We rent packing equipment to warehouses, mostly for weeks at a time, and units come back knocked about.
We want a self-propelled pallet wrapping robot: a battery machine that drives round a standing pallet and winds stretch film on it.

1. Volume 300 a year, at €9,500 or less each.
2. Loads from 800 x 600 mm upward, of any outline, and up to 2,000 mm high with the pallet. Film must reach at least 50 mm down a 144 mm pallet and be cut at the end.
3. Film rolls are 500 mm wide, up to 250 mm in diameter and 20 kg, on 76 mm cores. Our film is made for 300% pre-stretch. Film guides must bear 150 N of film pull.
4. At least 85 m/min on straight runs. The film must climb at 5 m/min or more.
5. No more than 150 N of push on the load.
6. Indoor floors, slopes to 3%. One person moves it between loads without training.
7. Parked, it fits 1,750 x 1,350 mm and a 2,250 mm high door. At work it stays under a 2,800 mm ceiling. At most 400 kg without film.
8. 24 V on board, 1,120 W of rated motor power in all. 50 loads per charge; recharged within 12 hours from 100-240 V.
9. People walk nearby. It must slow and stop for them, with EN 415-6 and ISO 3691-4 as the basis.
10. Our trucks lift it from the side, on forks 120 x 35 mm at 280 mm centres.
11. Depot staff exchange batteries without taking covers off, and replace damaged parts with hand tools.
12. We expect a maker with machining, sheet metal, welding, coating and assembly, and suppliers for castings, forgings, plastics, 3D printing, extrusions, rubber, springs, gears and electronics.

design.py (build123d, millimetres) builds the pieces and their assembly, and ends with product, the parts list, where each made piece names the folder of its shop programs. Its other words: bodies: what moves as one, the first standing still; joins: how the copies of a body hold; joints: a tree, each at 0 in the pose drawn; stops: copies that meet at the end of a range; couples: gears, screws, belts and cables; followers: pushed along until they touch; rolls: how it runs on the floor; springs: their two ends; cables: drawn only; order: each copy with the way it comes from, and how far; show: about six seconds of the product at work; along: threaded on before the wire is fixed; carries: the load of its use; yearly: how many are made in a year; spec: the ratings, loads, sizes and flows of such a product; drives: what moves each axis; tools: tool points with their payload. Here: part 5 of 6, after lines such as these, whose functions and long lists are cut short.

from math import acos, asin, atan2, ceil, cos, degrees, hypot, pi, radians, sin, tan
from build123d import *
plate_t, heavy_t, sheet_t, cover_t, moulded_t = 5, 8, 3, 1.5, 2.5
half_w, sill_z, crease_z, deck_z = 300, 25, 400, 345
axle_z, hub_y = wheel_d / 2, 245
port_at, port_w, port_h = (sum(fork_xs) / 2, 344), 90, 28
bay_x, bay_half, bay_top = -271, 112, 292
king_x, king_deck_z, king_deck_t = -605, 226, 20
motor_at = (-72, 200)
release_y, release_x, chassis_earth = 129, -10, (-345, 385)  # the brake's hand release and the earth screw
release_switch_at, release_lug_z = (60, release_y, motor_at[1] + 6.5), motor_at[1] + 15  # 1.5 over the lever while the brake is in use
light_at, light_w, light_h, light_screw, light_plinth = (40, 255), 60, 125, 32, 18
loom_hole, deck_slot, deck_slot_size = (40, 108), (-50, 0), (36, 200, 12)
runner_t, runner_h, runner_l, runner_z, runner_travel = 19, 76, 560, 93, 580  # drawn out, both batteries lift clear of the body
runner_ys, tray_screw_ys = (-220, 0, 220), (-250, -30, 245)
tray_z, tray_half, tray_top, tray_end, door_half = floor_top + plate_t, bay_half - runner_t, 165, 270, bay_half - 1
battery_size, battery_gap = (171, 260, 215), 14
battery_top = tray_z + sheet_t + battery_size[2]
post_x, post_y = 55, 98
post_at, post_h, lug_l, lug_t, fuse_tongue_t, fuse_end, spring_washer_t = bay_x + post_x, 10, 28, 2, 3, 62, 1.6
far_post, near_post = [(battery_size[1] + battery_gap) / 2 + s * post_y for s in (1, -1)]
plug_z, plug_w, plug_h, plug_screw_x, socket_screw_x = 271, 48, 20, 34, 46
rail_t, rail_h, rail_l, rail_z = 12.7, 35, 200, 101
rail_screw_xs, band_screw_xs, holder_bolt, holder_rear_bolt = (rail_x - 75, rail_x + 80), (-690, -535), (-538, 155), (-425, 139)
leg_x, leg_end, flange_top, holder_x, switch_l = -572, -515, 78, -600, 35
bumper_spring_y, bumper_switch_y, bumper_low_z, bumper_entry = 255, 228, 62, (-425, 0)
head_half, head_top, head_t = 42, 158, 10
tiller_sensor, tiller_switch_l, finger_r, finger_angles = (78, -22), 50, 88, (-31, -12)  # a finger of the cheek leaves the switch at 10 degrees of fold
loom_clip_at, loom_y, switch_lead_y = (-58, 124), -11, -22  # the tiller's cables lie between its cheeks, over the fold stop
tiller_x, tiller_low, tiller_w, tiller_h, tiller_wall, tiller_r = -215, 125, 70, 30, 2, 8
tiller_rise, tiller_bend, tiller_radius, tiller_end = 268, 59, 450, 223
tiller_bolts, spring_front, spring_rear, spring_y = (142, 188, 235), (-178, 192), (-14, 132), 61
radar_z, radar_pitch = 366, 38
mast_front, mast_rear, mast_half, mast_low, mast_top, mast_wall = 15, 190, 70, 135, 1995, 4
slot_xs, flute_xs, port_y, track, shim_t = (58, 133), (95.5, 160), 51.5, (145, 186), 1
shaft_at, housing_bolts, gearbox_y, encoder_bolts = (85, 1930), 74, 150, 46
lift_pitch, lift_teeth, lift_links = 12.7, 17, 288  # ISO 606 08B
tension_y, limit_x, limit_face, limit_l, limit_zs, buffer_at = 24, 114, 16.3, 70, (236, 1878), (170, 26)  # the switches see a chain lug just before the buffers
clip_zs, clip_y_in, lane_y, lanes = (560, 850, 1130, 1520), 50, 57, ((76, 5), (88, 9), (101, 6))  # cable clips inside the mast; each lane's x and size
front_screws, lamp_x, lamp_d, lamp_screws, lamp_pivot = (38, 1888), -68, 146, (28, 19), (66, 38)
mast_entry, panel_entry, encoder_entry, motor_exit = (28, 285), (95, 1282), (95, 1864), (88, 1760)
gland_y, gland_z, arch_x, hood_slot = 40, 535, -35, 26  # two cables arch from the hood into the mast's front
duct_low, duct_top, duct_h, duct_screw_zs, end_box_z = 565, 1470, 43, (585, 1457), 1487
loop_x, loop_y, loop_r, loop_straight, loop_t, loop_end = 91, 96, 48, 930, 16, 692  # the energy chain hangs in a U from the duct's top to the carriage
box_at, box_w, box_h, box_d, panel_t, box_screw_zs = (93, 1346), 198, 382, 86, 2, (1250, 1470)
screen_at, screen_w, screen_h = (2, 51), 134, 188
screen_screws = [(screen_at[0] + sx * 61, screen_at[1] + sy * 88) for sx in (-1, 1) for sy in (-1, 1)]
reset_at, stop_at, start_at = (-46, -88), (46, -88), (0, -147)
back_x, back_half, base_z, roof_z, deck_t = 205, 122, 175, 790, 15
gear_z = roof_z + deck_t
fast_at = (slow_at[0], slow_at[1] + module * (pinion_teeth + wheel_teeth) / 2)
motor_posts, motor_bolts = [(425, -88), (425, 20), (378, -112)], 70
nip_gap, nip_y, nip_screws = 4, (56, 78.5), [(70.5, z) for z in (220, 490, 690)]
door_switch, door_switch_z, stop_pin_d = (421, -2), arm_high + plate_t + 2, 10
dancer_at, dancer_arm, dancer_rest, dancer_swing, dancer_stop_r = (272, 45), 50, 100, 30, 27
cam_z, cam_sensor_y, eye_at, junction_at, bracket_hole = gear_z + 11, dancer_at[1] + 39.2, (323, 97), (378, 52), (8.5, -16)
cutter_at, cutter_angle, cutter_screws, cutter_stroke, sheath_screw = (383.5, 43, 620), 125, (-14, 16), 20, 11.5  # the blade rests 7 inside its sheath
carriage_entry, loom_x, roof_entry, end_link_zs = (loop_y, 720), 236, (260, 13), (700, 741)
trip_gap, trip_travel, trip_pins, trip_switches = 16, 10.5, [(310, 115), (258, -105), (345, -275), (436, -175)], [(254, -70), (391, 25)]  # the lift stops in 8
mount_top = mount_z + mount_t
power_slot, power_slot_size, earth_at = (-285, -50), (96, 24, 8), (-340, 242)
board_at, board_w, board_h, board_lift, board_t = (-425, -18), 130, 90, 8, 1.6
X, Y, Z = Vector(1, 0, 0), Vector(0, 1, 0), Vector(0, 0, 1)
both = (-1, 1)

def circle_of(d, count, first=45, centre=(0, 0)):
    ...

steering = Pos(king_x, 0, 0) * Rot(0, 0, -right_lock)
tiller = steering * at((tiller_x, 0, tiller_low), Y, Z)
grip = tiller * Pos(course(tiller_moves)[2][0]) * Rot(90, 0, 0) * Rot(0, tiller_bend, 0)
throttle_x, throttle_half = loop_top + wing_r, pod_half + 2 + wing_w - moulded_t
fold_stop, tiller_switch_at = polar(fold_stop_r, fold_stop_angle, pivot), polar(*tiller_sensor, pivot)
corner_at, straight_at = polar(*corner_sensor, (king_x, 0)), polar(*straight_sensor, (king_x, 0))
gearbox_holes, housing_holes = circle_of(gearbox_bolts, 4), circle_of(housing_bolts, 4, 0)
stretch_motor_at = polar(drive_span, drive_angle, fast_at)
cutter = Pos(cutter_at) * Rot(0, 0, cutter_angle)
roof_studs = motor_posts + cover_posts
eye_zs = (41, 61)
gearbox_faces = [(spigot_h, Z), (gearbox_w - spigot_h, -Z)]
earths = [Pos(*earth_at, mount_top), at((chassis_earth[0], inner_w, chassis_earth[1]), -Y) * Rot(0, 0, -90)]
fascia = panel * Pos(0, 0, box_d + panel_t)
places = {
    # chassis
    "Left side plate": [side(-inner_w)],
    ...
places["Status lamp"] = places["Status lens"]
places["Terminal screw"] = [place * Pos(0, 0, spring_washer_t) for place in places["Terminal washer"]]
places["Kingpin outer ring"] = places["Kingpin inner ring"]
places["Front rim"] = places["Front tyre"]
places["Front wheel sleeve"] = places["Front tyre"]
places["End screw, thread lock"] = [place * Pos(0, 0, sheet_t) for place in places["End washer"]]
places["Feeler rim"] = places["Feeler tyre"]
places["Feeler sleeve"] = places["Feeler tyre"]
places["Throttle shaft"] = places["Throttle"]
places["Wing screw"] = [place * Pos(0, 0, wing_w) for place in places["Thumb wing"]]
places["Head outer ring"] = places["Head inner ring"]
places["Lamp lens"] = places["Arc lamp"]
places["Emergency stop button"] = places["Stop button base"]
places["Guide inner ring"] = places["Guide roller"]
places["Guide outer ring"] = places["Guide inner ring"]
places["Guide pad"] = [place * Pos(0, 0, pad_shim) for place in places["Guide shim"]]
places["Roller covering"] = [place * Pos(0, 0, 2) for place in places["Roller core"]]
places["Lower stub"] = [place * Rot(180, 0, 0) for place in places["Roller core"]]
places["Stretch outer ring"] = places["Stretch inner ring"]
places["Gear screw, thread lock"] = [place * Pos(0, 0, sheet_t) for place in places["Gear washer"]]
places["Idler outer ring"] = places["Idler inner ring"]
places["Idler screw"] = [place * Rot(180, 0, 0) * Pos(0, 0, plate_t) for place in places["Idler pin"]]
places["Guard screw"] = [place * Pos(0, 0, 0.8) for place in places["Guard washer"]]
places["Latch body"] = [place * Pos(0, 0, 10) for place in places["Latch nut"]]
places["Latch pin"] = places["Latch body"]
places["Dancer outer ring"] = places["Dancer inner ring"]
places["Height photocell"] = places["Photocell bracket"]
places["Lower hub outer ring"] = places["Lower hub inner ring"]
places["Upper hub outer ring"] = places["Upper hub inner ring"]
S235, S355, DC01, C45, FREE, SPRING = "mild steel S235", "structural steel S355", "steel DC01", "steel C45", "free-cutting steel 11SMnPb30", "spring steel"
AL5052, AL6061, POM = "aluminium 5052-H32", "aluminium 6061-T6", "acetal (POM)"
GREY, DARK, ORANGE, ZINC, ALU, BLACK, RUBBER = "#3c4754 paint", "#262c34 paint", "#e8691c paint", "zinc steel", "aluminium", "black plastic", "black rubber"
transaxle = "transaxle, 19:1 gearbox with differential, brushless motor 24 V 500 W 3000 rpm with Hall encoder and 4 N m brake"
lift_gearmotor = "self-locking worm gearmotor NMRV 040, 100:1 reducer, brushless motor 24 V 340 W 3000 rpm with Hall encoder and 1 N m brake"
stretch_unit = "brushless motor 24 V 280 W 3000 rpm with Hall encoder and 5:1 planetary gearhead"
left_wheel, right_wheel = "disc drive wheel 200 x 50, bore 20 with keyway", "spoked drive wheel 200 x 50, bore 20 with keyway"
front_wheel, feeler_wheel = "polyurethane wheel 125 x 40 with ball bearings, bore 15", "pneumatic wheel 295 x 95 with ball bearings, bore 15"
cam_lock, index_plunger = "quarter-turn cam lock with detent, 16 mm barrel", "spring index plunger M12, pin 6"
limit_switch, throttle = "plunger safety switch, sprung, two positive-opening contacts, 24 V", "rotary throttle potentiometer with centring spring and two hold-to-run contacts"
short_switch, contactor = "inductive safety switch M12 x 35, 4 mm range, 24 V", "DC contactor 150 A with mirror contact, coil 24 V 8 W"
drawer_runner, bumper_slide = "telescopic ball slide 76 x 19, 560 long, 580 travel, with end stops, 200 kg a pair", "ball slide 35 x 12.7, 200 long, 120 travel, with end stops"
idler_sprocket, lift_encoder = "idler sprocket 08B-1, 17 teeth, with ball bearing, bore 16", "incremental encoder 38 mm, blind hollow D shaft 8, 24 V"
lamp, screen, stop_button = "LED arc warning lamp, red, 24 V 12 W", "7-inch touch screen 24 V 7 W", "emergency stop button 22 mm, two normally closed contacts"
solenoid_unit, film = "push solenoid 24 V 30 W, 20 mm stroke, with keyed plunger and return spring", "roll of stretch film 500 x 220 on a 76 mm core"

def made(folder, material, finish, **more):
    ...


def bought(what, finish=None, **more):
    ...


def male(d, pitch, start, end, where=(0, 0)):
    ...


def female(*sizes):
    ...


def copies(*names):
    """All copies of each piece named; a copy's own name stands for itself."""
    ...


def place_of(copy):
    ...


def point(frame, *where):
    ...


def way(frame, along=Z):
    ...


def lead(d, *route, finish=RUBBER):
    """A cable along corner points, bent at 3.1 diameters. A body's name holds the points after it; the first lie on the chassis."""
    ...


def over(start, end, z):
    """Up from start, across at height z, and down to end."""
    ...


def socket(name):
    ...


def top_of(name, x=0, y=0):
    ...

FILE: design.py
# Supply rails
#   24 V battery, two 12 V 95 Ah blocks in series, 125 A fuse on the terminal: 150 A plug and socket, 100 A time-lag fuse, 150 A main switch, terminal block (16 mm2)
#   24 V drives, 55 A rated and 133 A for a 2 s start: terminal block, two 150 A contactors in series, then the traction driver (74 A peak),
#     and by 30 and 40 A branch fuses (6 mm2) the lift driver (26 A peak) and the stretch driver (33 A peak)
#   24 V control, 3 A, by a 5 A branch fuse: board, screen, lamps, sensors, cutter, the safety relay's logic.  5 V, 0.5 A, from the board's converter: controller, RS-485, throttle
#   24 V cutter, 1.3 A: from a contact of the safety relay, so that a stop or an open door leaves the solenoid dead; the board switches its return
#   Charging: 100-240 V inlet with fuse; its earth goes to a bare spot on the side plate and to the mounting plate.  The charger (24 V 12 A) feeds the
#     battery's side of the main switch by a 20 A branch fuse, so it charges with all else off; on mains its interlock contact opens the safety relay
#   24 V brakes, 0.9 and 0.5 A: from contacts of the safety relay, so that no motor that runs on can keep a brake open
#   24 V for the contacts that switch both brakes and both contactors' coils, 2.1 A: by a second 5 A branch fuse and a lead of its own, not through the board
# Safety relay: a stop drops both contactors, takes the torque off the traction and lift drivers, and opens the lines of both brakes and of the cutter.
#   It watches the contactors' mirror contacts, and stays off until reset (the button's own contact) is pressed
#   Inputs, two channels each: stop button, both bumper switches, the radar's three fields, trip switches, door switch, charger, tiller switch,
#     hold-to-run, both corner switches, release switch.  While the brake's hand release is latched, the release switch keeps all drives off
#   A stop, with 0.18 s of delay and a brake worn by a tenth, takes 0.97 m from 100 m/min and 0.42 from 60; the feeler leads the radar by 0.21
#   Radar: the stop field is 1.4 m, and 1.0 m while the traction driver is held to 60 m/min, as it is in corners and with anything within 2 m.
#     What comes toward the robot within 3 m, a walker at 1.6 m/s included, finds it held to 15 m/min, which the bumper's stroke covers at any lock
#   Tiller switch: upright allows the wrapping cycle; lowered ends it, holds the driver to 15 m/min, mutes the radar and gives power only while a hold-to-run contact is shut
#   After the trip plate, holding reset closes the contactors with the traction driver's torque off and the lift driver's safe direction set to up
# Loads and signals
#   Traction motor and its Hall encoder: traction driver (80 A, starts ramped to 0.5 m/s2), 12 mm cable through the deck slot
#   Travel brake: a lead of its own from the safety relay, whose contact also opens when the board has parked the robot
#   Heading gyro: RS-485; each 360 degrees of heading is a lap, whatever the load's shape, and its zero is taken at each standstill
#   First corner switch: safety relay, with a branch to the board.  It holds the traction driver to 60 m/min, 1.4 m/s2 at full lock against 3.1 that would tip it.
#     A cycle starts only while it is off: the feeler then lies on the load, 10 degrees or more short of its dead centre.  A heading that stands still at full lock ends the cycle
#   Second corner switch: safety relay.  While neither switch sees the feeler's stub, the head stands past 16 degrees of left lock, and the traction driver is held to 15 m/min
#   Lift motor, Hall encoder and brake: lift driver (30 A), 9 mm cable up the mast.  Lift encoder and both limit switches: board inputs, a cable each
#   Stretch motor and Hall encoder: stretch driver (40 A), 9 mm cable through duct, energy chain and carriage connector
#   Dancer sensor, cutter, door and trip switches: 8 mm cable by the same way to the safety relay, with a branch to the board
#   Screen and drivers: RS-485 from the board; start button and the reset button's second contact: board inputs, in the screen's cable
#   Radar, throttle and tiller switch: 7 mm cable up the kingpin to the safety relay, with a branch to the board.  Arc lamp and status lamps: board outputs
#   Board sockets: each pin-out has a keyed plug of its own (JST XH of 2 to 8 ways; PH 3 for the status lamps, PH 4 for the drivers), so no lead fits where it does harm
RED = "red rubber"
post_z, plug_y, under_z = battery_top + post_h + 4.4, tray_end - 26, 312
entry_y, entry_z = mast_entry
slot_y = power_slot[1]
screen_low = box_at[1] + screen_at[1] - 82.5
junction_z = gear_z + 30
tube_way = [point(tiller * Pos(tiller_rise, tiller_radius) * Rot(0, 0, tiller_bend * k / 6), 0, 4 - tiller_radius, 0) for k in range(7)]


def in_tiller(y):
    return [Vector(p) + Vector(way(steering, Y)) * y for p in tube_way]


def to_junction(lane, low, terminal, high):
    """Up through the carriage's roof and over to its connector."""
    return over((roof_entry[0] + lane[0], roof_entry[1] + lane[1], low), (junction_at[0] + terminal[0], junction_at[1] + terminal[1], junction_z), gear_z + high)


def rising_loom(d, s, start):
    """From the deck up the duct to the chain box; s picks one of two lanes."""
    (x, y), lane = loom_hole, (slot_xs[0] + 17, loop_y - 4 + 5 * s)
    return lead(d, *start, (x, y + 5 * s, 303), (x, y + 5 * s, 420), (*lane, 520), (*lane, duct_top))


def energy_chain():
    """Carries the 9 and 8 mm cables, of a grade that bears 5 diameters' radius, through the whole lift."""
    low, far = (duct_top + loop_end - loop_straight) / 2, loop_x + 2 * loop_r
    return {"d": loop_t, "finish": BLACK, "through": [["chassis", [loop_x, loop_y, duct_top], [0, 0, -1]], ["chassis", [loop_x, loop_y, low], [0, 0, -1]], ["chassis", [loop_x + loop_r, loop_y, low - loop_r], [1, 0, 0]],
                                                      ["carriage", [far, loop_y, low], [0, 0, 1]], ["carriage", [far, loop_y, loop_end], [0, 0, 1]]]}


def carriage_loom(d, s):
    """From the chain's end through the nip guard, and in under the carriage cover."""
    y, z = carriage_entry[0], carriage_entry[1] - 5 * s
    return lead(d, "carriage", (back_x - 4, y, z), (loom_x, y, z), (loom_x, nip_y[0] - 12, z), *to_junction((5 * s - 1, 2 + 3 * s), z, (-1, 6 * s - 3), 99 - 5 * s))


def to_tail(lane):
    """From the safety relay round the drivers, down the deck slot and across over the traction motor."""
    start, x, y, step = top_of("Safety relay", 14 - 12 * lane, -40), -58 + 7 * lane, -62, 7 * lane
    return [start, (*start[:2], 440), (-400, -232 - step, 440), (-95 + step, -232 - step, 440), (x, y, 440), (x, y, 274), (-34 + 2 * step, 0, 274)]


def clipped(lane, s, last, first=1):
    """Up the mast's side wall, from one of its clips to another."""
    return [(lanes[lane][0], s * lane_y, z) for z in (clip_zs[first - 1] - 40, clip_zs[last - 1] + 30)]


def arch(start, z, s):
    """From under the hood through a gland into the mast."""
    y, x = s * gland_y, lanes[1][0]
    return [start, (*start[:2], z), (arch_x, y, z), (arch_x, y, gland_z), (x, y, gland_z), (x, y, 640)]


cables = [
    lead(8, "drawer", (post_at, lug_l - near_post, post_z), (post_at, near_post - lug_l, post_z)),
    lead(8, "drawer", (post_at, fuse_end - far_post, plug_z), (post_at, -145, plug_z), (bay_x - 16, -110, plug_z), (bay_x - 16, plug_y, plug_z), finish=RED),
    lead(8, "drawer", (post_at, far_post - lug_l, post_z), (post_at, 160, post_z), (bay_x + 4, 160, plug_z), (bay_x + 4, plug_y, plug_z)),
    lead(8, (bay_x - 14, 283, plug_z + 13), (bay_x - 14, 283, under_z), *over((-292, slot_y, under_z), top_of("Main fuse", -18), 424), finish=RED),
    lead(8, *over(top_of("Main fuse", 18), (-250, slot_y, port_at[1]), 424), (port_at[0] + 16, -200, port_at[1]), (port_at[0] + 16, 32 - half_w, port_at[1]), finish=RED),
    lead(8, (port_at[0] - 29, 32 - half_w, port_at[1]), *over((port_at[0] - 29, slot_y, port_at[1]), top_of("Terminal block", -15, -4), 429), finish=RED),
    lead(8, (bay_x + 4, 283, plug_z + 13), (bay_x + 4, 283, under_z), *over((-270, slot_y, under_z), top_of("Terminal block", 33, -2), 429)),
    lead(8, (-210, -12, 390), (-157.5, -12, 390), finish=RED),
    lead(8, (-130, -34.5, 390), (-130, -62.5, 390), finish=RED),
    lead(8, (-130, -107.5, 390), (-130, -130, 390), finish=RED),
    lead(8, (-210, -25, 388), (-174, -25, 388), (-174, -130, 388)),
    lead(7, *over(top_of("Contactor", -15, 10), top_of("Branch fuses", 38), 450), finish=RED),
    *[lead(6, *over(top_of("Branch fuses", x), top_of(name, 25, -20), z), finish=RED) for name, x, z in (("Lift driver", 26, 458), ("Stretch driver", 14, 451))],
    *[lead(d, (-250, y, 386), (-286, y, 386)) for d, y in ((7, -190), (5, -206))],  # the drivers' return and their RS-485
    *[lead(d, (x, -157, 382), (x, -146, 382)) for d, x in ((7, -330), (5, -360))],
    lead(7, (port_at[0], 280, port_at[1] + 14), (port_at[0], 280, 392), (port_at[0], 230.5, 392)),
    lead(3, (port_at[0] - 20, 280, port_at[1] + 14), (port_at[0] - 20, 280, 384), (earth_at[0], 280, mount_top + 2.5), (earth_at[0], earth_at[1] + 15, mount_top + 2.5), finish="green rubber"),
    lead(3, (port_at[0] - 14, 287, port_at[1] + 14), (port_at[0] - 14, 287, chassis_earth[1]), point(earths[1], 0, 15, 2.5), finish="green rubber"),
    lead(7, *over(top_of("Charger", 40, -38), top_of("Branch fuses", 2), 449)),
    lead(5, *over(top_of("Branch fuses", -10), top_of("Main fuse", -27, -9), 441), finish=RED),
    lead(5, *over(top_of("Terminal block", 5, -10), top_of("Branch fuses", -22), 424)),
    lead(5, *over(top_of("Branch fuses", -36), socket("supply"), 422)),
    lead(5, *over(socket("drivers"), top_of("Stretch driver", -45, 22), 424)),
    lead(5, *over(socket("safety"), top_of("Safety relay", -10, 38), 442)),
    lead(4, top_of("Charger", -95, -38), (-395, 140, 447), (-505, 70, 447), (-505, -100, 450), (-455, -185, 450), top_of("Safety relay", 5, -25)),
    *[lead(4, *over(top_of("Safety relay", 10, y), top_of(name, 10, -12), z)) for name, y, z in (("Contactor", 4, 462), ("Second contactor", 12, 468))],
    lead(4, *over(top_of("Safety relay", 14, -10), top_of("Traction driver", -50, 20), 445)),  # torque off and speed limits
    lead(5, *over(top_of("Safety relay", 24, -34), top_of("Lift driver", -45, -10), 446)),  # torque off, up only, and the brake's supply
    lead(4, *to_tail(0), (motor_at[0], release_y - 3, 274), (motor_at[0], release_y - 3, motor_at[1] + 47)),  # travel brake
    lead(4, *to_tail(1), (-10, 85, 274), (*release_switch_at[:2], 274), point(place_of("Release switch"), 0, 0, switch_l)),
    lead(4, *over(top_of("Branch fuses", -36, 7), top_of("Heading gyro", 8, -12), 432)),
    lead(4, *over(top_of("Stretch driver", -30, 30), top_of("Heading gyro", -8, -12), 432)),
    *[lead(4, point(place, 0, 0, switch_l), (holder_x - 28, s * bumper_switch_y, bumper_low_z), (holder_x - 28, s * 198, bumper_low_z), (bumper_entry[0], s * 198, bumper_low_z), (bumper_entry[0], s * 4, bumper_low_z), (bumper_entry[0], s * 4, 275),
           (-518, s * 4 - 20, 275), (-518, s * 4 - 40, 330), *over((-518, -165 + 15 * s, 350), top_of("Safety relay", -10, -5 + 15 * s), 442)) for s, place in zip(both, places["Bumper switch"])],
    lead(4, point(place_of("Corner switch"), 0, 0, limit_l), (*corner_at, 300), (-520, corner_at[1], 300), (-520, corner_at[1], 330), *over((-520, 115, 365), top_of("Safety relay", -28, 38), 441)),
    lead(4, point(place_of("Corner switch-2"), 0, 0, limit_l), (*straight_at, 300), (-513, straight_at[1], 300), (-513, straight_at[1], 330), *over((-513, 115, 365), top_of("Safety relay", -20, 41), 437)),
    lead(4, *over(socket("corner"), top_of("Safety relay", -22, 30), 444)),
    lead(12, *over(top_of("Traction driver", -20, 40), (-60, 0, motor_at[1] + 68), 452)),
    lead(9, *arch(top_of("Lift driver", 45, 22), 439, 1), *clipped(1, 1, 4, 2), (motor_exit[0], entry_y, 1680), (motor_exit[0], entry_y, motor_exit[1] - 3), (motor_exit[0], 110, motor_exit[1] - 3),
         (62, 168, motor_exit[1] - 3), (62, 168, shaft_at[1] - 132)),
    lead(4, *over(socket("top limit"), (-42, entry_y + 6, entry_z + 6), 474), (72, entry_y + 6, entry_z + 6), (72, entry_y + 6, 400), *clipped(0, 1, 4), (74, entry_y + 10, 1680), (74, entry_y + 10, motor_exit[1] + 6), (motor_exit[0], 60, motor_exit[1] + 6), (motor_exit[0], 104, motor_exit[1] + 6), (limit_x, 104, limit_zs[1]), (limit_x, limit_face + limit_l, limit_zs[1])),
    lead(4, *over(socket("low limit"), (-58, 82, 288), 460), (0, loom_hole[1], limit_zs[0]), (limit_x, loom_hole[1], limit_zs[0]), (limit_x, limit_face + limit_l, limit_zs[0])),
    lead(5, *over(socket("lamp"), (-42, entry_y - 5, entry_z + 5), 481), (lamp_screws[0] + 2, entry_y - 5, entry_z + 5), (lamp_screws[0] + 2, entry_y - 5, 500), (lamp_screws[0], 0, mast_top - 60), (lamp_screws[0], 0, mast_top + plate_t)),
    lead(5, *over(socket("encoder"), (-42, -entry_y - 6, entry_z + 5), 462), (74, -entry_y - 5, entry_z + 5), (74, -entry_y - 5, 400), *clipped(0, -1, 4), (encoder_entry[0], -50, 1700), (encoder_entry[0], -50, encoder_entry[1]), (encoder_entry[0], -124, encoder_entry[1]), (encoder_entry[0], -124, shaft_at[1] - 16.2)),
    lead(8, *arch(socket("panel"), 470, -1), *clipped(1, -1, 3, 2), (panel_entry[0] - 4, -entry_y - 10, panel_entry[1] - 50), (panel_entry[0] - 4, -entry_y - 10, panel_entry[1]), (panel_entry[0] - 4, -138, panel_entry[1]), (panel_entry[0] - 4, -138, screen_low)),
    lead(5, *over(top_of("Safety relay", 10, 36), (-42, 5 - entry_y, entry_z + 5), 479), (lanes[2][0], 5 - entry_y, entry_z + 5), (lanes[2][0], 5 - entry_y, 400), *clipped(2, -1, 3), (panel_entry[0] + 6, -40, panel_entry[1] - 50), (panel_entry[0] + 6, -40, panel_entry[1]), (panel_entry[0] + 6, -94, panel_entry[1]),
         point(fascia, *stop_at, -64), point(fascia, *stop_at, -44)),
    *[lead(4, (box_at[0] + x + dx, -135, screen_low), (box_at[0] + x + dx, -135, box_at[1] + z + (11 ** 2 - dx ** 2) ** 0.5)) for (x, z), dx in ((reset_at, 0), (start_at, 7))],
    lead(4, point(fascia, reset_at[0] + 11, reset_at[1], -34), point(fascia, stop_at[0] - 11, stop_at[1], -34)),  # reset joins the stop button's cable to the safety relay
    *[lead(4, *over(socket(f"{hand} status"), (-50, s * 93, 296), z), (light_at[0], s * light_at[1], 296), (light_at[0], s * light_at[1], deck_z - 34)) for hand, s, z in (("left", -1, 485), ("right", 1, 454))],
    lead(5, *over(socket("tiller"), top_of("Safety relay", -16, 28), 448)),
    lead(7, *over(top_of("Safety relay", -2, 36), (king_x, 0, 372), 455), "steering head", (king_x, 0, 150), (king_x, 0, loom_clip_at[1]), *[point(steering, x, loom_y, loom_clip_at[1]) for x in (-34, -70)],
         "tiller", *[point(steering, tiller_x + 6, loom_y, z) for z in (88, 150, 260)], *in_tiller(loom_y), point(grip, throttle_x - 20, loom_y, 0)),
    lead(4, "tiller", point(grip, throttle_x - 20, 8, 0), *in_tiller(8)[::-1], point(steering, tiller_x + 4, 2, radar_z), point(steering, tiller_x - tiller_h / 2, 0, radar_z)),
    lead(4, "steering head", point(place_of("Tiller switch"), 0, 0, tiller_switch_l), *[point(steering, x, -29, z) for x, z in (tiller_switch_at, (-120, 114))],
         "tiller", *[point(steering, tiller_x + 6, switch_lead_y, z) for z in (88, 150, 260)], *in_tiller(switch_lead_y), point(grip, throttle_x - 20, switch_lead_y + 2, 0)),
    rising_loom(9, -1, over(top_of("Stretch driver", 45, 22), (-58, 58, 303), 439)),
    rising_loom(8, 1, over(top_of("Safety relay", 15, 24), (-42, 78, 303), 467)),
    lead(5, *over(socket("carriage"), top_of("Safety relay", 3, 24), 455)),
    energy_chain(), carriage_loom(9, -1), carriage_loom(8, 1),
    lead(9, "carriage", (junction_at[0] + 10, junction_at[1] - 12, junction_z), (junction_at[0] + 10, junction_at[1] - 12, gear_z + 150), (junction_at[0] + 10, stretch_motor_at[1] + 37.9, gear_z + 150)),
    lead(4, "carriage", (dancer_at[0], cam_sensor_y + 16, cam_z + heavy_t / 2), *over((dancer_at[0], cam_sensor_y + 30, cam_z + heavy_t / 2), (junction_at[0] - 9, junction_at[1] + 14, junction_z), gear_z + 76)),
    lead(4, "carriage", *over((eye_at[0], eye_at[1] + 14, gear_z + eye_zs[1] + 7), (junction_at[0], junction_at[1] + 15, junction_z), gear_z + 84)),
    lead(4, "carriage", (*door_switch, door_switch_z + limit_l), (*door_switch, gear_z + 33), (408, junction_at[1] - 6, gear_z + 22), (junction_at[0] + 15, junction_at[1] - 6, gear_z + 22)),
    lead(4, "carriage", (trip_switches[1][0] - 11, trip_switches[1][1], base_z + 5), (358, trip_switches[1][1], base_z + 5), (345, -4, base_z + 5), (trip_switches[0][0], -4, base_z + 5), (trip_switches[0][0], trip_switches[0][1] + 9, base_z + 5)),
    lead(4, "carriage", (*trip_switches[0], base_z + 38), (*trip_switches[0], 600), *to_junction((2, -8), 740, (11, 3), 113)),
    lead(4, "carriage", point(cutter, 0, -10, 15), point(cutter, 0, -10, roof_z - 22 - cutter_at[2]), (fast_at[0] + 15, -2, roof_z - 22), *to_junction((7, -4), roof_z - 22, (-11, -4), 74)),
    lead(5, *over(top_of("Branch fuses", -29, -7), top_of("Safety relay", 27, 36), 446)),  # feeds the contactors' coils and the brakes
]

lift_rate = 360 / (lift_teeth * lift_pitch)
product = {
    "name": "Self-propelled pallet wrapping robot",
    "yearly": 300,
    "pieces": {
        "Left side plate": made("left_side_plate", S235, GREY),
        "Right side plate": made("right_side_plate", S235, GREY),
        "Nose": made("nose", S235, GREY),
        "Fork tube": made("fork_tube", S235, GREY),
        "Floor": made("floor", S235, GREY),
        "Bulkhead": made("bulkhead", S235, GREY, threads=[female(8, 1.25, 0, heavy_t, (s * bumper_spring_y, bumper_low_z)) for s in both]),
        "Kingpin deck": made("kingpin_deck", S235, GREY, threads=[female(12, 1, 0, king_deck_t, q) for q in (corner_at, straight_at)]),
        "Counterweight": made("counterweight", S235, GREY),
        "Weight screw": bought("ISO4762 M10x75", ZINC),
        "Tail plate": made("tail_plate", S235, GREY),
        "Release lug": made("release_lug", S235, GREY, threads=[female(12, 1, 0, plate_t, release_switch_at[:2])]),
        "Rear wall": made("rear_wall", S235, GREY),
        "Mast cheek": made("mast_cheek", S235, GREY),
        "Mast shim": made("mast_shim", DC01, ZINC),
        "Axle seat": made("axle_seat", S235, GREY),
        "Spring anchor": made("spring_anchor", S235, GREY),
        "Hood": made("hood", "ABS", "#46505b plastic"),
        "Hood tab": made("hood_tab", DC01, ZINC),
        "Hood nut": bought("CLINCH M6"),
        "Hood screw": bought("ISO7380 M6x12", ZINC),
        "Rating plate": made("rating_plate", AL5052, "#b5b0a6 paint"),
        "Status lens": made("status_lens", "PC", "#d5d5d8 plastic"),
        "Status lamp": bought("LED pilot lamp 22 mm, three colours, 24 V 1 W", "white plastic", grams=30, threads=[male(22, 1.5, 0, -16)]),
        "Status lamp nut": bought("panel nut M22x1.5", BLACK, grams=4, threads=[female(22, 1.5, 0, 4)]),
        "Lens screw": bought("TAPPING 4.2x16", ZINC),
        "Battery switch": bought("snap-in main switch 24 V 150 A", "#2a2624 plastic", grams=160),
        "Mains inlet": bought("snap-in mains inlet IEC C14 with fuse and insulating boot, 250 V 10 A", "#40222a plastic", grams=70),
        "Drive axle": bought(transaxle, ALU, grams=12500),
        "Traction motor": bought(transaxle, "black paint", grams=7500, threads=[{"male": False, "d": 8, "pitch": 1.25, "from": [release_x - motor_at[0], 0, -release_y], "to": [release_x - motor_at[0] - 12, 0, -release_y]}]),
        "Brake release lever": bought("screw-in steel lever with ball knob, M8, for the latching hand release of the brake", "red plastic", grams=85, threads=[male(8, 1.25, -10, 0)]),
        "Release switch": bought(short_switch, "nickel", grams=20, threads=[male(12, 1, 0, switch_l)]),  # it drops out when the lever has swung 4 degrees
        "Release switch nut": bought("sensor nut M12x1", ZINC, grams=4, threads=[female(12, 1, 0, 4)]),
        "Half shaft": bought(transaxle, "steel", grams=750, threads=[male(12, 1.75, hub_y + 50, hub_y + 29)]),
        "Axle screw": bought("ISO4762 M10x20", ZINC),
        "Left tyre": bought(left_wheel, RUBBER, grams=850),
        "Left rim": bought(left_wheel, "#c9c7c2 plastic", grams=900),
        "Left hub": bought(left_wheel, "black paint", grams=1100),
        "Right tyre": bought(right_wheel, RUBBER, grams=950),
        "Right rim": bought(right_wheel, ALU, grams=900),
        "Wheel washer": bought("ISO7089 M12"),
        "Wheel nut": bought("ISO7040 M12"),
        "Battery tray": made("battery_tray", S235, GREY),
        "Battery door": made("battery_door", S235, GREY),
        "Tray end": made("tray_end", S235, GREY),
        "Tray nut": bought("weld nut M8, plain steel", "steel", grams=5, material="mild steel S235", threads=[female(8, 1.25, 0, 6.8)]),
        "Runner outer": bought(drawer_runner, ZINC, grams=1100, threads=[female(6, 1, 0, 5, (y, 0)) for y in runner_ys]),
        "Runner middle": bought(drawer_runner, ZINC, grams=1050),
        "Runner inner": bought(drawer_runner, ZINC, grams=750, threads=[female(5, 0.8, runner_t, 9.2, (y, 0)) for y in tray_screw_ys]),
        "Runner screw": bought("ISO7380 M6x12", ZINC),
        "Tray screw": bought("ISO7380 M5x12", ZINC),
        "Drawer buffer": bought("rubber buffer 20 x 20, M6 stud 5 long", RUBBER, grams=14, threads=[male(6, 1, 0, -5)]),
        "Battery": bought("sealed lead-acid traction battery 12 V 95 Ah", "#30343a plastic", grams=27000, threads=[female(6, 1, battery_size[2] + 10, battery_size[2] - 3, (post_x, s * post_y)) for s in both]),
        "Battery fuse": bought("battery terminal fuse 125 A in its insulated holder", "red plastic", grams=45),
        "Terminal lug": bought("tubular crimp lug M6, 16 mm2, tinned copper", "nickel", grams=9),
        "Terminal washer": bought("spring lock washer DIN 127 B 6", ZINC, grams=1),
        "Terminal screw": bought("ISO4017 M6x12", ZINC),
        "Terminal cap": bought("rubber clip-on boot for a battery terminal and its lug", RUBBER, grams=6),
        "Battery clamp": made("battery_clamp", S235, ZINC),
        "Clamp bolt": bought("hexagon bolt DIN 931, M8, 220 long", ZINC, grams=90, threads=[male(8, 1.25, -220, -185)]),
        "Drawer pull": bought("recessed pull handle 160 x 104, stainless", "stainless steel", grams=190),
        "Pull screw, thread lock": bought("ISO7380 M4x6", ZINC),
        "Battery plug": bought("blind-mate battery plug, floating, 2 poles 150 A", "red plastic", grams=110),
        "Plug screw": bought("ISO4762 M4x8", ZINC),
        "Battery socket": bought("blind-mate battery socket with funnel, 2 poles 150 A", "red plastic", grams=100),
        "Socket screw": bought("ISO4762 M4x8", ZINC),
        "Lock body": bought(cam_lock, "black paint", grams=30, threads=[male(16, 1.5, 0, -26.8)]),
        "Lock core": bought(cam_lock, "black paint", grams=15, threads=[female(4, 0.7, -29.8, -20)]),
        "Lock nut": bought("panel nut M16x1.5", ZINC, grams=7, threads=[female(16, 1.5, 0, 5)]),
        "Lock tongue": made("lock_tongue", S235, ZINC),
        "Tongue screw": bought("ISO7380 M4x8", ZINC),
        "Bumper band": made("bumper_band", SPRING, "#202226 paint"),
        "Bumper rubber": made("bumper_rubber", "rubber EPDM", RUBBER),
        "Left bumper holder": made("left_bumper_holder", S235, DARK),
        "Right bumper holder": made("right_bumper_holder", S235, DARK),
        "Holder nut": bought("CLINCH M6"),
        "Holder screw": bought("ISO7380 M6x12", ZINC),
        "Holder rear screw": bought("ISO7380 M6x8", ZINC),
        "Bumper rail": bought(bumper_slide, "blackened steel", grams=130, threads=[female(4, 0.7, 0, 4, (x, 0)) for x in rail_screw_xs]),
        "Bumper runner": bought(bumper_slide, "blackened steel", grams=100, threads=[female(4, 0.7, rail_t, 4.2, (x, 0)) for x in band_screw_xs]),
        "Rail screw, thread lock": bought("ISO7380 M4x6", ZINC),
        "Band screw, thread lock": bought("ISO7380 M4x8", "blackened steel"),
        "Bumper spring": made("bumper_spring", SPRING, ZINC),
        "Spring rod": made("spring_rod", FREE, ZINC, threads=[male(8, 1.25, -heavy_t, -2)]),
        "Bumper switch": bought(short_switch, "nickel", grams=20, threads=[male(12, 1, 0, switch_l)]),  # it drops out when the flange has left by 3
        "Switch nut": bought("sensor nut M12x1", ZINC, grams=4, threads=[female(12, 1, 0, 4)]),
        "Kingpin housing": made("kingpin_housing", S235, ZINC),
        "Housing screw": bought("ISO4762 M8x20", ZINC),
        "Kingpin inner ring": bought("BEARING 6205"),
        "Kingpin outer ring": bought("BEARING 6205"),
        "Kingpin": made("kingpin", S355, GREY),
        "Steering cheek": made("steering_cheek", S235, GREY, threads=[female(8, 1.25, 0, heavy_t, spring_rear)]),
        "Steering top": made("steering_top", S235, GREY),
        "Front axle": made("front_axle", S355, GREY),
        "Fold stop": made("fold_stop", C45, ZINC),
        "Stop clip": bought("DIN6799 12"),
        "Buffer lug": made("buffer_lug", S235, GREY, threads=[female(12, 1, 0, head_t, tiller_switch_at)]),
        "Tiller buffer": bought("damping polyurethane buffer 25 x 20, 90 Shore A, M6 stud", RUBBER, grams=22, threads=[male(6, 1, 0, -10)]),
        "Tiller switch": bought("inductive safety switch M12 x 50, 4 mm range, 24 V", "nickel", grams=25, threads=[male(12, 1, 0, tiller_switch_l)]),  # it sees the tiller's cheek while the tiller is upright
        "Loom clip": bought("push-in nylon cable clip for a 7 mm cable and a 6.5 mm hole", BLACK, grams=2),
        "Corner switch": bought("inductive safety switch M12, 4 mm range, 24 V", "nickel", grams=32, threads=[male(12, 1, 0, limit_l)]),  # the first sees the feeler's stub from 20 degrees of right lock on, the second from 24 of right to 16 of left
        "Steering switch nut": bought("sensor nut M12x1", ZINC, grams=4, threads=[female(12, 1, 0, 4)]),
        "Feeler stub": made("feeler_stub", S235, GREY),
        "Kingpin spacer": made("kingpin_spacer", S235, "steel"),
        "Lever spacer": made("lever_spacer", S235, "steel"),
        "Steering lever": made("steering_lever", S235, ZINC),
        "Lever post": made("lever_post", S235, ZINC),
        "Kingpin washer": bought("heavy washer DIN 7349, 17 x 40 x 6", ZINC, grams=48),
        "Kingpin nut": bought("ISO7040 M16"),
        "Steering buffer": bought("rubber stop bush 30 x 38 on a 22 mm steel sleeve", RUBBER, grams=100),
        "Buffer screw": bought("ISO4762 M10x55", ZINC),
        "Eye bolt": bought("eye bolt M10x80, eye 14", ZINC, grams=75, threads=[male(10, 1.5, 80, 18)]),
        "Eye nut": bought("ISO4032 M10"),
        "Steering spring": made("steering_spring", SPRING, ZINC),
        "Front tyre": bought(front_wheel, RUBBER, grams=220),
        "Front rim": bought(front_wheel, ALU, grams=420),
        "Front wheel sleeve": bought(front_wheel, "steel", grams=45),
        "End washer": made("end_washer", S235, ZINC),
        "End screw, thread lock": bought("ISO7380 M8x16", ZINC),
        "Feeler arm": made("feeler_arm", S235, GREY),
        "Feeler boss": made("feeler_boss", S235, GREY),
        "Arm screw, thread lock": bought("ISO7380 M10x20", ZINC),
        "Feeler spindle": made("feeler_spindle", C45, ZINC),
        "Feeler stop pin": bought("slotted spring pin ISO 8752 4x28", "blackened steel", grams=2),
        "Feeler knob": bought("cylindrical knob 32 x 70, M10", BLACK, grams=60, threads=[female(10, 1.5, 0, 24)]),
        "Clamp knob": bought("star knob screw M10x22", BLACK, grams=35, threads=[male(10, 1.5, 0, 22)]),
        "Feeler tyre": bought(feeler_wheel, RUBBER, grams=1700),
        "Feeler rim": bought(feeler_wheel, "#b9bcc0 paint", grams=1100),
        "Feeler sleeve": bought(feeler_wheel, "steel", grams=130),
        "Tiller web": made("tiller_web", S235, GREY),
        "Tiller cheek": made("tiller_cheek", S235, GREY),
        "Tiller hub": made("tiller_hub", S235, GREY),
        "Tiller bush": bought("sintered bronze bush ISO 2795 16x20x20", "bronze", grams=16),
        "Tiller pin": made("tiller_pin", C45, "blackened steel"),
        "Spring bar": made("spring_bar", S235, GREY),
        "Tiller peg": made("tiller_peg", FREE, ZINC, threads=[male(8, 1.25, -heavy_t, -2)]),
        "Tiller spring": made("tiller_spring", SPRING, "#d8dadc paint"),
        "Tiller tube": made("tiller_tube", S235, GREY),
        "Grip loop": made("grip_loop", S235, GREY),
        "Tiller bar": made("tiller_bar", S235, ZINC),

        "Tiller screw": bought("ISO7380 M8x16", ZINC),
        "Radar": bought("safety radar 24 V 2 W, 0.1 s, range 4 m, three switched fields with safe outputs", "#444a55 plastic", grams=110),
        "Radar screw": bought("TAPPING 4.2x9.5", ZINC),
        "Tiller pad": bought("self-adhesive rubber buffer 25 x 12", RUBBER, grams=6),
        "Tiller head": made("tiller_head", "ABS", "#424b57 plastic"),
        "Tiller head screw": bought("TAPPING 4.2x16", ZINC),
        "Throttle": bought(throttle, BLACK, grams=60),
        "Throttle shaft": bought(throttle, "steel", grams=45, threads=[female(4, 0.7, s * throttle_half, s * (throttle_half - 12)) for s in both]),
        "Thumb wing": made("thumb_wing", "ABS", "#f0a92a plastic"),
        "Wing screw": bought("ISO7380 M4x10", ZINC),
        "Mast": made("mast", "aluminium 6063-T6", GREY, threads=[{"male": False, "d": 12, "pitch": 1, "from": [limit_x, mast_half, z], "to": [limit_x, mast_half - mast_wall, z]} for z in limit_zs[:1]]),
        "Slot nut": bought("T-slot nut 8, M8, with spring ball", ZINC, grams=12, threads=[female(8, 1.25, 2, -6)]),  # the ball keeps it where it is put
        "Cheek screw": bought("ISO7380 M8x14", ZINC),
        "Mast foot": made("mast_foot", S235, GREY),
        "Mast cap": made("mast_cap", S235, GREY),
        "Mast end screw": bought("ISO7380 M6x20", ZINC),
        "Chain guard": made("chain_guard", DC01, ZINC),
        "Lift buffer": bought("rubber buffer 20 x 8, M6 stud", RUBBER, grams=9, threads=[male(6, 1, 0, -8)]),
        "Head front": made("head_front", S235, GREY),
        "Front screw": bought("ISO7380 M4x8", ZINC),
        "Head plate": made("head_plate", S235, DARK, threads=[female(12, 1, 0, head_t, (limit_x, limit_zs[1]))]),
        "Head screw": bought("ISO4762 M8x18", ZINC),
        "Head pin": bought("slotted spring pin ISO 8752 5x14", "blackened steel", grams=1.5),
        "Encoder housing": made("encoder_housing", AL6061, ALU),
        "Gearbox adapter": made("gearbox_adapter", AL6061, DARK),
        "Flange screw": bought("ISO4762 M6x16", ZINC),
        "Head inner ring": bought("BEARING 6204"),
        "Head outer ring": bought("BEARING 6204"),
        "Head shaft": made("head_shaft", C45, "steel"),
        "Shaft spacer": made("shaft_spacer", S235, "steel"),
        "Sprocket key": bought("parallel key DIN 6885 A 6x6x22", "steel", grams=6),
        "Gearbox key": bought("parallel key DIN 6885 A 6x6x40", "steel", grams=11),
        "Head sprocket": bought("sprocket 08B-1, 17 teeth, bore 20 with keyway", "steel", grams=360),
        "Foot sprocket": bought(idler_sprocket, "steel", grams=230),
        "Foot sprocket ring": bought(idler_sprocket, "steel", grams=55),
        "Foot axle": made("foot_axle", C45, "steel"),
        "Foot spacer": made("foot_spacer", FREE, "steel"),
        "Tension screw": bought("ISO4017 M8x90", ZINC),
        "Tension spring": made("tension_spring", SPRING, ZINC),
        "Lift chain": bought("roller chain 08B-1, 12.7 mm pitch, 288 links", "blackened steel", grams=2550),
        "Worm gearbox": bought(lift_gearmotor, "#cfd2d6 paint", grams=1900, threads=[female(6, 1, z, z + 10 * way.Z, q) for z, way in gearbox_faces for q in gearbox_holes]),
        "Gearbox screw": bought("ISO4017 M6x16", ZINC),
        "Worm wheel": bought(lift_gearmotor, "blackened steel", grams=260),
        "Lift motor": bought(lift_gearmotor, "#2c2c34 paint", grams=2400),
        "Lift encoder": bought(lift_encoder, BLACK, grams=90),
        "Encoder hub": bought(lift_encoder, "steel", grams=15),
        "Encoder screw": bought("ISO4762 M3x6", ZINC),
        "Head cover rim": made("head_cover_rim", DC01, DARK),
        "Head cover face": made("head_cover_face", DC01, DARK),
        "Head cover screw": bought("ISO7380 M4x8", ZINC),
        "Arc lamp": bought(lamp, "black paint", grams=750, threads=[{"male": False, "d": 6, "pitch": 1, "from": [lamp_pivot[0], s * lamp_pivot[1], 0], "to": [lamp_pivot[0], s * (lamp_pivot[1] - 12), 0]} for s in both]),
        "Lamp lens": bought(lamp, "#ff4a30 plastic", grams=60),
        "Lamp side screw": bought("ISO7380 M6x10", ZINC),
        "Lamp screw": bought("ISO4762 M5x14", ZINC),
        "Lift limit switch": bought("inductive proximity switch M12, 4 mm range, 24 V", "nickel", grams=30, threads=[male(12, 1, 0, limit_l)]),
        "Limit nut": bought("sensor nut M12x1", ZINC, grams=4, threads=[female(12, 1, 0, 4)]),
        "Mast grommet": bought("rubber grommet for a 24 mm hole", RUBBER, grams=1),
        "Web grommet": bought("rubber grommet for a 24 mm hole in a 3 mm wall", RUBBER, grams=1),
        "Cable gland": bought("cable gland M16x1.5 for 5 to 10 mm, nickel-plated brass", "chrome", grams=18, threads=[male(16, 1.5, 0, -8)]),
        "Gland grommet": bought("rubber grommet for a 14 mm hole in a 3 mm wall", RUBBER, grams=1),
        "Side grommet": bought("rubber grommet for a 20 mm hole", RUBBER, grams=1),
        "Encoder grommet": bought("rubber grommet for a 14 mm hole in a 14 mm wall", RUBBER, grams=2),
        "Deck edging": bought("rubber edge trim for 5 mm plate", RUBBER, grams=6),
        "Deck grommet": bought("rubber grommet for a 26 mm hole", RUBBER, grams=2),
        "Tail grommet": bought("rubber grommet for a 12 mm hole", RUBBER, grams=1),
        "Cable duct": made("cable_duct", DC01, GREY),
        "Cable clip": bought("self-adhesive cable clip for three cables", BLACK, grams=5),
        "Chain box": bought("connector box 40 A with a hanging energy chain 26 x 16, radius 48, 1080 long", DARK, grams=420),
        "Chain box screw": bought("ISO7380 M8x12", ZINC),
        "Duct screw": bought("ISO7380 M8x10", ZINC),
        "Control box": made("control_box", DC01, GREY),
        "Box screw": bought("ISO7380 M8x10", ZINC),
        "Panel nut": bought("CLINCH M4"),
        "Control panel": made("control_panel", DC01, "#85868e paint"),
        "Panel screw": bought("ISO7380 M4x8", ZINC),
        "Touch screen": bought(screen, BLACK, grams=520, threads=[female(4, 0.7, 0, 5, (x - screen_at[0], y - screen_at[1])) for x, y in screen_screws]),
        "Screen glass": bought(screen, "#4a5cb0 plastic", grams=60),
        "Screen screw": bought("ISO7380 M4x6", ZINC),
        "Push button": bought("lit push button 22 mm, two contacts, 24 V", "#1f6a48 plastic", grams=35, threads=[male(22, 1.5, 0, -14)]),
        "Stop button base": bought(stop_button, "#e8a825 plastic", grams=45, threads=[male(22, 1.5, 0, -14)]),
        "Emergency stop button": bought(stop_button, "red plastic", grams=12),
        "Button nut": bought("panel nut M22x1.5", BLACK, grams=4, threads=[female(22, 1.5, 0, 4)]),
        "Mounting plate": made("mounting_plate", "galvanised steel DX51D", ZINC),
        "Plate boss": bought("round weld nut M6, 14 x 8, plain steel", "steel", grams=8, material="mild steel S235", threads=[female(6, 1, 0, 8)]),
        "Plate edging": bought("rubber edge trim for 4 mm plate", RUBBER, grams=3),
        "Plate screw": bought("ISO7380 M6x10", ZINC),
        "Traction driver": bought("brushless motor driver 24 V 80 A with safe torque off and two safely limited speeds", "black paint", grams=1000),
        "Lift driver": bought("brushless motor driver 24 V 30 A with safe torque off, safe direction and a separately fed brake output", "black paint", grams=350),
        "Stretch driver": bought("brushless motor driver 24 V 40 A", "black paint", grams=400),
        "Safety relay": bought("configurable safety relay 24 V, sixteen two-channel inputs, ten outputs 2 A, monitored reset", "yellow plastic", grams=420),
        "Contactor": bought(contactor, BLACK, grams=450),
        "Second contactor": bought(contactor, BLACK, grams=450),
        "Main fuse": bought("bolt-down time-lag fuse 100 A in its holder", BLACK, grams=70),
        "Branch fuses": bought("fuse block, five separate ways, with fuses 5, 5, 20, 30 and 40 A", BLACK, grams=110),
        "Terminal block": bought("power distribution block, two poles 160 A", "grey plastic", grams=260),
        "Charger": bought("lead-acid charger 100-240 V in, 24 V 12 A out, with drive interlock contact", ALU, grams=1700),
        "Heading gyro": bought("single-axis heading gyro 24 V 0.5 W, 400 degrees a second, RS-485", ALU, grams=90),
        "Unit screw": bought("ISO4762 M4x8", ZINC),
        "Earth lock washer": bought("serrated lock washer DIN 6798 A 4.3", ZINC, grams=0.2),
        "Earth lug": bought("crimp ring terminal M4, 1.5 mm2", "brass", grams=1),
        "Earth screw": bought("ISO4762 M4x6", ZINC),
        "Controller board": made("controller_board", "FR4", "green plastic"),
        "Board standoff": bought("hexagon standoff M3x8, male and female", "brass", grams=2, threads=[male(3, 0.5, 0, -5), female(3, 0.5, board_lift, 2)]),
        "Board screw": bought("ISO4762 M3x6", ZINC),
        "Slide tube": made("slide_tube", S235, DARK),
        "Slide plate": made("slide_plate", S235, DARK),
        "Chain lug": made("chain_lug", S235, DARK),
        "Chain anchor link": bought("connecting link 08B-1 with extended pins, cottered", "blackened steel", grams=12),
        "Guide axle": made("guide_axle", C45, "steel"),
        "Guide roller": made("guide_roller", POM, "white plastic"),
        "Guide shim": bought("shim ring DIN 988 10 x 16, 0.5 to 2.5 to suit", "steel", grams=1.5),
        "Guide inner ring": bought("BEARING 6200"),
        "Guide outer ring": bought("BEARING 6200"),
        "Guide pad": made("guide_pad", POM, "white plastic"),
        "Hanger pin": bought("slotted spring pin ISO 8752 8x12", "blackened steel", grams=3),
        "Hanger screw": bought("ISO7380 M6x12", ZINC),
        "Carriage back": made("carriage_back", S235, DARK),
        "Carriage nut": bought("CLINCH M6"),
        "Carriage base": made("carriage_base", AL5052, DARK, threads=[female(12, 1, 0, deck_t, q) for q in trip_switches]),
        "Carriage roof": made("carriage_roof", AL5052, DARK, threads=[female(12, 1, 0, deck_t, door_switch), *[female(6, 1, 0, deck_t, q) for q in roof_studs]]),
        "Ledge screw": bought("ISO7380 M6x25", ZINC),
        "Carriage post": made("carriage_post", S235, "blackened steel"),
        "Post screw": bought("ISO7380 M8x25", ZINC),
        "Roller core": made("roller_core", S235, "steel"),
        "Roller covering": made("roller_covering", "rubber NBR", RUBBER),
        "Lower stub": made("lower_stub", C45, "blackened steel"),
        "Slow stub": made("slow_stub", C45, "blackened steel"),
        "Fast stub": made("fast_stub", C45, "blackened steel"),
        "Stretch inner ring": bought("BEARING 6003"),
        "Roller wave washer": bought("wave spring washer for a 35 mm bearing, 3 high when free", "blackened steel", grams=1),
        "Stretch outer ring": bought("BEARING 6003"),
        "Gear wheel": made("gear_wheel", C45, "steel"),
        "Pinion": made("pinion", C45, "steel"),
        "Slow key": bought("parallel key DIN 6885 A 5x5x22", "steel", grams=4),
        "Fast key": bought("parallel key DIN 6885 A 5x5x40", "steel", grams=8),
        "Roller sprocket": bought("sprocket 06B-1, 17 teeth, bore 14 with keyway", "steel", grams=170),
        "Gear washer": made("gear_washer", S235, ZINC),
        "Gear screw, thread lock": bought("ISO4762 M5x12", ZINC),
        "Motor pillar": made("motor_pillar", FREE, ZINC, threads=[male(6, 1, -11, -2)]),
        "Motor plate": made("motor_plate", S235, ZINC),
        "Pillar screw": bought("ISO4762 M6x16", ZINC),
        "Stretch motor": bought(stretch_unit, "black paint", grams=3100, threads=[female(5, 0.8, 0, 12, q) for q in circle_of(motor_bolts, 4, 0)]),
        "Stretch motor shaft": bought(stretch_unit, "steel", grams=70),
        "Motor screw": bought("ISO4762 M5x12", ZINC),
        "Motor sprocket": bought("sprocket 06B-1, 12 teeth, bore 14 with keyway", "steel", grams=65, threads=[{"male": False, "d": 4, "pitch": 0.7, "from": [0, 7, 11], "to": [0, 12.5, 11]}]),
        "Sprocket set screw": bought("ISO4026 M4x5"),
        "Drive chain": bought("roller chain 06B-1, 9.525 mm pitch, 34 links", "blackened steel", grams=130),
        "Idler tube": made("idler_tube", AL6061, ALU),
        "Idler inner ring": bought("BEARING 6901"),
        "Idler outer ring": bought("BEARING 6901"),
        "Idler foot": made("idler_foot", FREE, "blackened steel"),
        "Idler hanger": made("idler_hanger", FREE, "blackened steel"),
        "Exit screw": bought("ISO7380 M5x25", ZINC),
        "Idler pin": made("idler_pin", FREE, "blackened steel"),
        "Idler screw": bought("ISO7380 M5x12", ZINC),
        "Door arm": made("door_arm", S235, DARK),
        "Door tube": made("door_tube", S235, DARK),
        "Door bar": made("door_bar", S235, DARK),
        "Door guard": made("door_guard", "PC", "clear"),
        "Guard washer": bought("ISO7089 M4"),
        "Guard screw": bought("ISO7380 M4x8", ZINC),
        "Door bush": bought("flanged polymer bush 16x20x17", BLACK, grams=3),
        "Stop pin": bought("slotted spring pin ISO 8752 10x20", "blackened steel", grams=8),
        "Latch nut": bought("weld nut M12x1.5, plain steel", "steel", grams=14, material="mild steel S235", threads=[female(12, 1.5, 0, 10)]),
        "Latch body": bought(index_plunger, "blackened steel", grams=30, threads=[male(12, 1.5, 0, -15)]),
        "Latch pin": bought(index_plunger, BLACK, grams=20),
        "Door switch": bought("inductive safety switch M12, 4 mm range, 24 V", "nickel", grams=32, threads=[male(12, 1, 0, limit_l)]),
        "Door switch nut": bought("sensor nut M12x1", ZINC, grams=4, threads=[female(12, 1, 0, 4)]),
        "Dancer shaft": made("dancer_shaft", S355, DARK),
        "Dancer arm": made("dancer_arm", S235, DARK),
        "Dancer inner ring": bought("BEARING 6901"),
        "Dancer wave washer": bought("wave spring washer for a 24 mm bearing, 2.5 high when free", "blackened steel", grams=0.5),
        "Dancer outer ring": bought("BEARING 6901"),
        "Dancer cam": made("dancer_cam", S235, ZINC),
        "Dancer peg": made("dancer_peg", S235, DARK),
        "Dancer spring": made("dancer_spring", SPRING, ZINC),
        "Dancer eye bolt": bought("eye bolt M6x60, eye 8", ZINC, grams=16, threads=[male(6, 1, 60, 10)]),
        "Dancer eye nut": bought("ISO4032 M6"),
        "Cam sensor bracket": made("cam_sensor_bracket", DC01, ZINC),
        "Dancer sensor": bought("analogue inductive position sensor M8, 24 V, 0-10 V out", "nickel", grams=14, threads=[male(8, 1, 0, 38)]),
        "Dancer sensor nut": bought("sensor nut M8x1", ZINC, grams=2, threads=[female(8, 1, 0, 3)]),
        "Photocell bracket": made("photocell_bracket", DC01, ZINC),
        "Height photocell": bought("laser photocell for dark loads, 24 V 1 W", "#301414 plastic", grams=40, threads=[{"male": False, "d": 4, "pitch": 0.7, "from": [0, 2, z], "to": [0, 11, z]} for z in eye_zs]),
        "Photocell screw": bought("ISO4762 M4x8", ZINC),
        "Bracket screw": bought("ISO4762 M4x10", ZINC),
        "Carriage connector": bought("screw-locked connector block, 3 poles 40 A and 20 signal poles", "grey plastic", grams=90),
        "Trip plate": made("trip_plate", AL5052, DARK),
        "Trip pin": made("trip_pin", FREE, "blackened steel"),
        "Trip screw, thread lock": bought("ISO7380 M4x8", ZINC),
        "Trip switch": bought(limit_switch, BLACK, grams=45, threads=[male(12, 1, 0, 14)]),
        "Trip plunger": bought(limit_switch, "steel", grams=10),
        "Nip guard": made("nip_guard", AL5052, DARK),
        "Nip guard screw": bought("ISO7380 M4x6", ZINC),
        "Loom grommet": bought("split strain-relief grommet for a 22 mm hole, two cables", RUBBER, grams=2),
        "Chain end": bought("end bracket for the energy chain, with strain relief", BLACK, grams=45, threads=[{"male": False, "d": 4, "pitch": 0.7, "from": [back_x, loop_y, z], "to": [back_x - 8, loop_y, z]} for z in end_link_zs]),
        "Chain end screw": bought("ISO7380 M4x8", ZINC),
        "Roof grommet": bought("rubber grommet for a 24 mm hole in a 15 mm wall", RUBBER, grams=1),
        "Cutter bracket": made("cutter_bracket", S235, DARK),
        "Cutter bracket screw, thread lock": bought("ISO4762 M5x12", ZINC),
        "Cutter solenoid": bought(solenoid_unit, "#2a2c30 paint", grams=260, threads=[{"male": False, "d": 4, "pitch": 0.7, "from": [x, -15, 0], "to": [x, -8, 0]} for x in cutter_screws]
                                  + [{"male": False, "d": 3, "pitch": 0.5, "from": [28, s * sheath_screw, 0], "to": [21, s * sheath_screw, 0]} for s in both]),
        "Cutter plunger": bought(solenoid_unit, "steel", grams=35, threads=[{"male": False, "d": 3, "pitch": 0.5, "from": [35, 0.5, 0], "to": [35, -4.7, 0]}]),
        "Cutter blade": bought("pointed film blade, hardened and ground", "stainless steel", grams=2),
        "Blade screw": bought("ISO4762 M3x5", ZINC),
        "Blade sheath": made("blade_sheath", "PA12", BLACK),
        "Sheath screw": bought("ISO4762 M3x8", ZINC),
        "Solenoid screw": bought("ISO4762 M4x8", ZINC),
        "Cover pillar": made("cover_pillar", FREE, ZINC, threads=[male(6, 1, -11, -2)]),
        "Cover wall": made("cover_wall", DC01, ORANGE),
        "Cover top": made("cover_top", DC01, ORANGE),
        "Cover pull": bought("snap-in pocket pull for a slot 78 x 20 in 1.5 sheet", BLACK, grams=8),
        "Photocell pane": made("photocell_pane", "acrylic", "clear"),
        "Cover screw": bought("ISO7380 M6x12", ZINC),
        "Roll spindle": made("roll_spindle", C45, ZINC),
        "Spindle screw": bought("ISO7380 M10x25", ZINC),
        "Lower hub inner ring": bought("BEARING 6003"),
        "Lower hub outer ring": bought("BEARING 6003"),
        "Upper hub inner ring": bought("BEARING 6001"),
        "Upper hub outer ring": bought("BEARING 6001"),
        "Roll hub": made("roll_hub", POM, BLACK),
        "Brake felt": made("brake_felt", "felt", "grey felt"),
        "Brake disc": made("brake_disc", S235, ZINC),
        "Brake spring": made("brake_spring", SPRING, ZINC),
        "Brake washer": bought("ISO7089 M10"),
        "Brake nut": bought("ISO7040 M10"),
        "Film core": bought(film, "#8a7a66 paint", grams=1000, prop=True, material="card"),
        "Film roll": bought(film, "#f2f2f4 plastic", grams=14500, prop=True),
        "Feeler buffer lug": made("feeler_buffer_lug", S235, GREY),
        "Feeler buffer": bought("damping polyurethane buffer 40 x 40, 80 Shore A, M8 stud", RUBBER, grams=85, threads=[male(8, 1.25, 0, -23)]),
        "Tiller striker": made("tiller_striker", S235, GREY),
    },
    "bodies": {
        "chassis": copies("Floor"),
        "left wheel": copies("Half shaft-1", "Left tyre", "Left rim", "Left hub", "Wheel washer-1", "Wheel nut-1"),
        "right wheel": copies("Half shaft-2", "Right tyre", "Right rim", "Wheel washer-2", "Wheel nut-2"),
        "drawer": copies("Battery tray", "Battery door", "Tray end", "Tray nut", "Battery", "Battery fuse", "Terminal lug", "Terminal washer", "Terminal screw", "Terminal cap", "Battery clamp", "Clamp bolt", "Drawer pull",
            "Pull screw, thread lock", "Battery plug", "Plug screw", "Runner inner", "Tray screw", "Drawer buffer"),
        "front middle runner": copies("Runner middle-1"),
        "rear middle runner": copies("Runner middle-2"),
        "lock": copies("Lock core", "Lock tongue", "Tongue screw"),
        "bumper": copies("Bumper band", "Bumper rubber", "Bumper runner", "Band screw, thread lock"),
        "trip plate": copies("Trip plate", "Trip pin", "Trip screw, thread lock"),
        "trip plunger 1": copies("Trip plunger-1"),
        "trip plunger 2": copies("Trip plunger-2"),
        "steering head": copies("Kingpin inner ring", "Kingpin", "Steering cheek", "Steering top", "Front axle", "Fold stop", "Feeler stub", "Kingpin spacer", "Lever spacer", "Steering lever",
            "Lever post", "Kingpin washer", "Kingpin nut", "Front wheel sleeve", "End washer-1", "End washer-2", "End washer-3", "End screw, thread lock-1", "End screw, thread lock-2",
            "End screw, thread lock-3", "Feeler arm", "Feeler boss", "Arm screw, thread lock", "Tiller pin", "Tiller peg", "Tiller spring", "Stop clip", "Buffer lug", "Tiller buffer",
            "Tiller switch", "Steering switch nut-1", "Loom clip"),
        "left front wheel": copies("Front tyre-1", "Front rim-1"),
        "right front wheel": copies("Front tyre-2", "Front rim-2"),
        "feeler spindle": copies("End washer-4", "End screw, thread lock-4", "Feeler spindle", "Feeler stop pin", "Feeler knob", "Feeler sleeve"),
        "head shaft": copies("End washer-5", "End screw, thread lock-5", "Head inner ring", "Head shaft", "Shaft spacer", "Sprocket key", "Gearbox key", "Head sprocket", "Worm wheel", "Encoder hub"),
        "clamp knob": copies("Clamp knob"),
        "feeler wheel": copies("Feeler tyre", "Feeler rim"),
        "tiller": copies("Tiller web", "Tiller cheek", "Tiller striker", "Tiller hub", "Tiller bush", "Spring bar", "Tiller tube", "Grip loop", "Tiller bar", "Tiller screw", "Radar", "Radar screw", "Tiller pad",
            "Tiller head", "Tiller head screw", "Throttle"),
        "thumb wings": copies("Throttle shaft", "Thumb wing", "Wing screw"),
        "foot sprocket": copies("Foot sprocket"),
        "carriage": copies("Slide tube", "Slide plate", "Chain lug", "Chain anchor link", "Guide axle", "Guide inner ring", "Guide pad", "Hanger pin", "Hanger screw", "Carriage back", "Carriage nut",
            "Carriage base", "Carriage roof", "Ledge screw", "Carriage post", "Post screw", "Stretch outer ring", "Motor pillar", "Motor plate", "Pillar screw", "Stretch motor", "Motor screw",
            "Drive chain", "Idler inner ring-1", "Idler inner ring-5", "Idler foot", "Idler hanger", "Exit screw", "Stop pin", "Door switch", "Door switch nut", "Dancer outer ring", "Dancer spring",
            "Dancer eye bolt", "Dancer eye nut", "Cam sensor bracket", "Dancer sensor", "Dancer sensor nut", "Photocell bracket", "Height photocell", "Photocell screw", "Bracket screw",
            "Carriage connector", "Trip switch", "Loom grommet", "Roof grommet", "Cutter bracket", "Cutter bracket screw, thread lock", "Cutter solenoid", "Solenoid screw",
            "Cover pillar", "Cover wall", "Cover top", "Cover pull", "Photocell pane", "Cover screw", "Roll spindle", "Spindle screw", "Lower hub inner ring", "Upper hub inner ring", "Brake felt", "Brake disc", "Brake spring",
            "Brake washer", "Brake nut", "Guide shim", "Roller wave washer", "Dancer wave washer", "Chain end", "Chain end screw", "Blade sheath", "Sheath screw", "Nip guard", "Nip guard screw"),
        "guide roller 1": copies("Guide roller-1", "Guide outer ring-1"),
        "guide roller 2": copies("Guide roller-2", "Guide outer ring-2"),
        "guide roller 3": copies("Guide roller-3", "Guide outer ring-3"),
        "guide roller 4": copies("Guide roller-4", "Guide outer ring-4"),
        "slow roller": copies("Roller core-1", "Roller covering-1", "Lower stub-1", "Slow stub", "Stretch inner ring-1", "Stretch inner ring-3", "Gear wheel", "Slow key", "Gear washer-1",
            "Gear screw, thread lock-1"),
        "fast roller": copies("Roller core-2", "Roller covering-2", "Lower stub-2", "Fast stub", "Stretch inner ring-2", "Stretch inner ring-4", "Pinion", "Fast key", "Roller sprocket",
            "Gear washer-2", "Gear screw, thread lock-2"),
        "dancer": copies("Gear washer-3", "Gear screw, thread lock-3", "Idler inner ring-4", "Idler inner ring-8", "Idler pin-3", "Idler pin-6", "Idler screw-3", "Idler screw-6", "Dancer shaft",
            "Dancer arm", "Dancer inner ring", "Dancer cam", "Dancer peg"),
        "stretch motor shaft": copies("Stretch motor shaft", "Motor sprocket", "Sprocket set screw"),
        "exit idler": copies("Idler tube-1", "Idler outer ring-1", "Idler outer ring-5"),
        "door idler 1": copies("Idler tube-2", "Idler outer ring-2", "Idler outer ring-6"),
        "door idler 2": copies("Idler tube-3", "Idler outer ring-3", "Idler outer ring-7"),
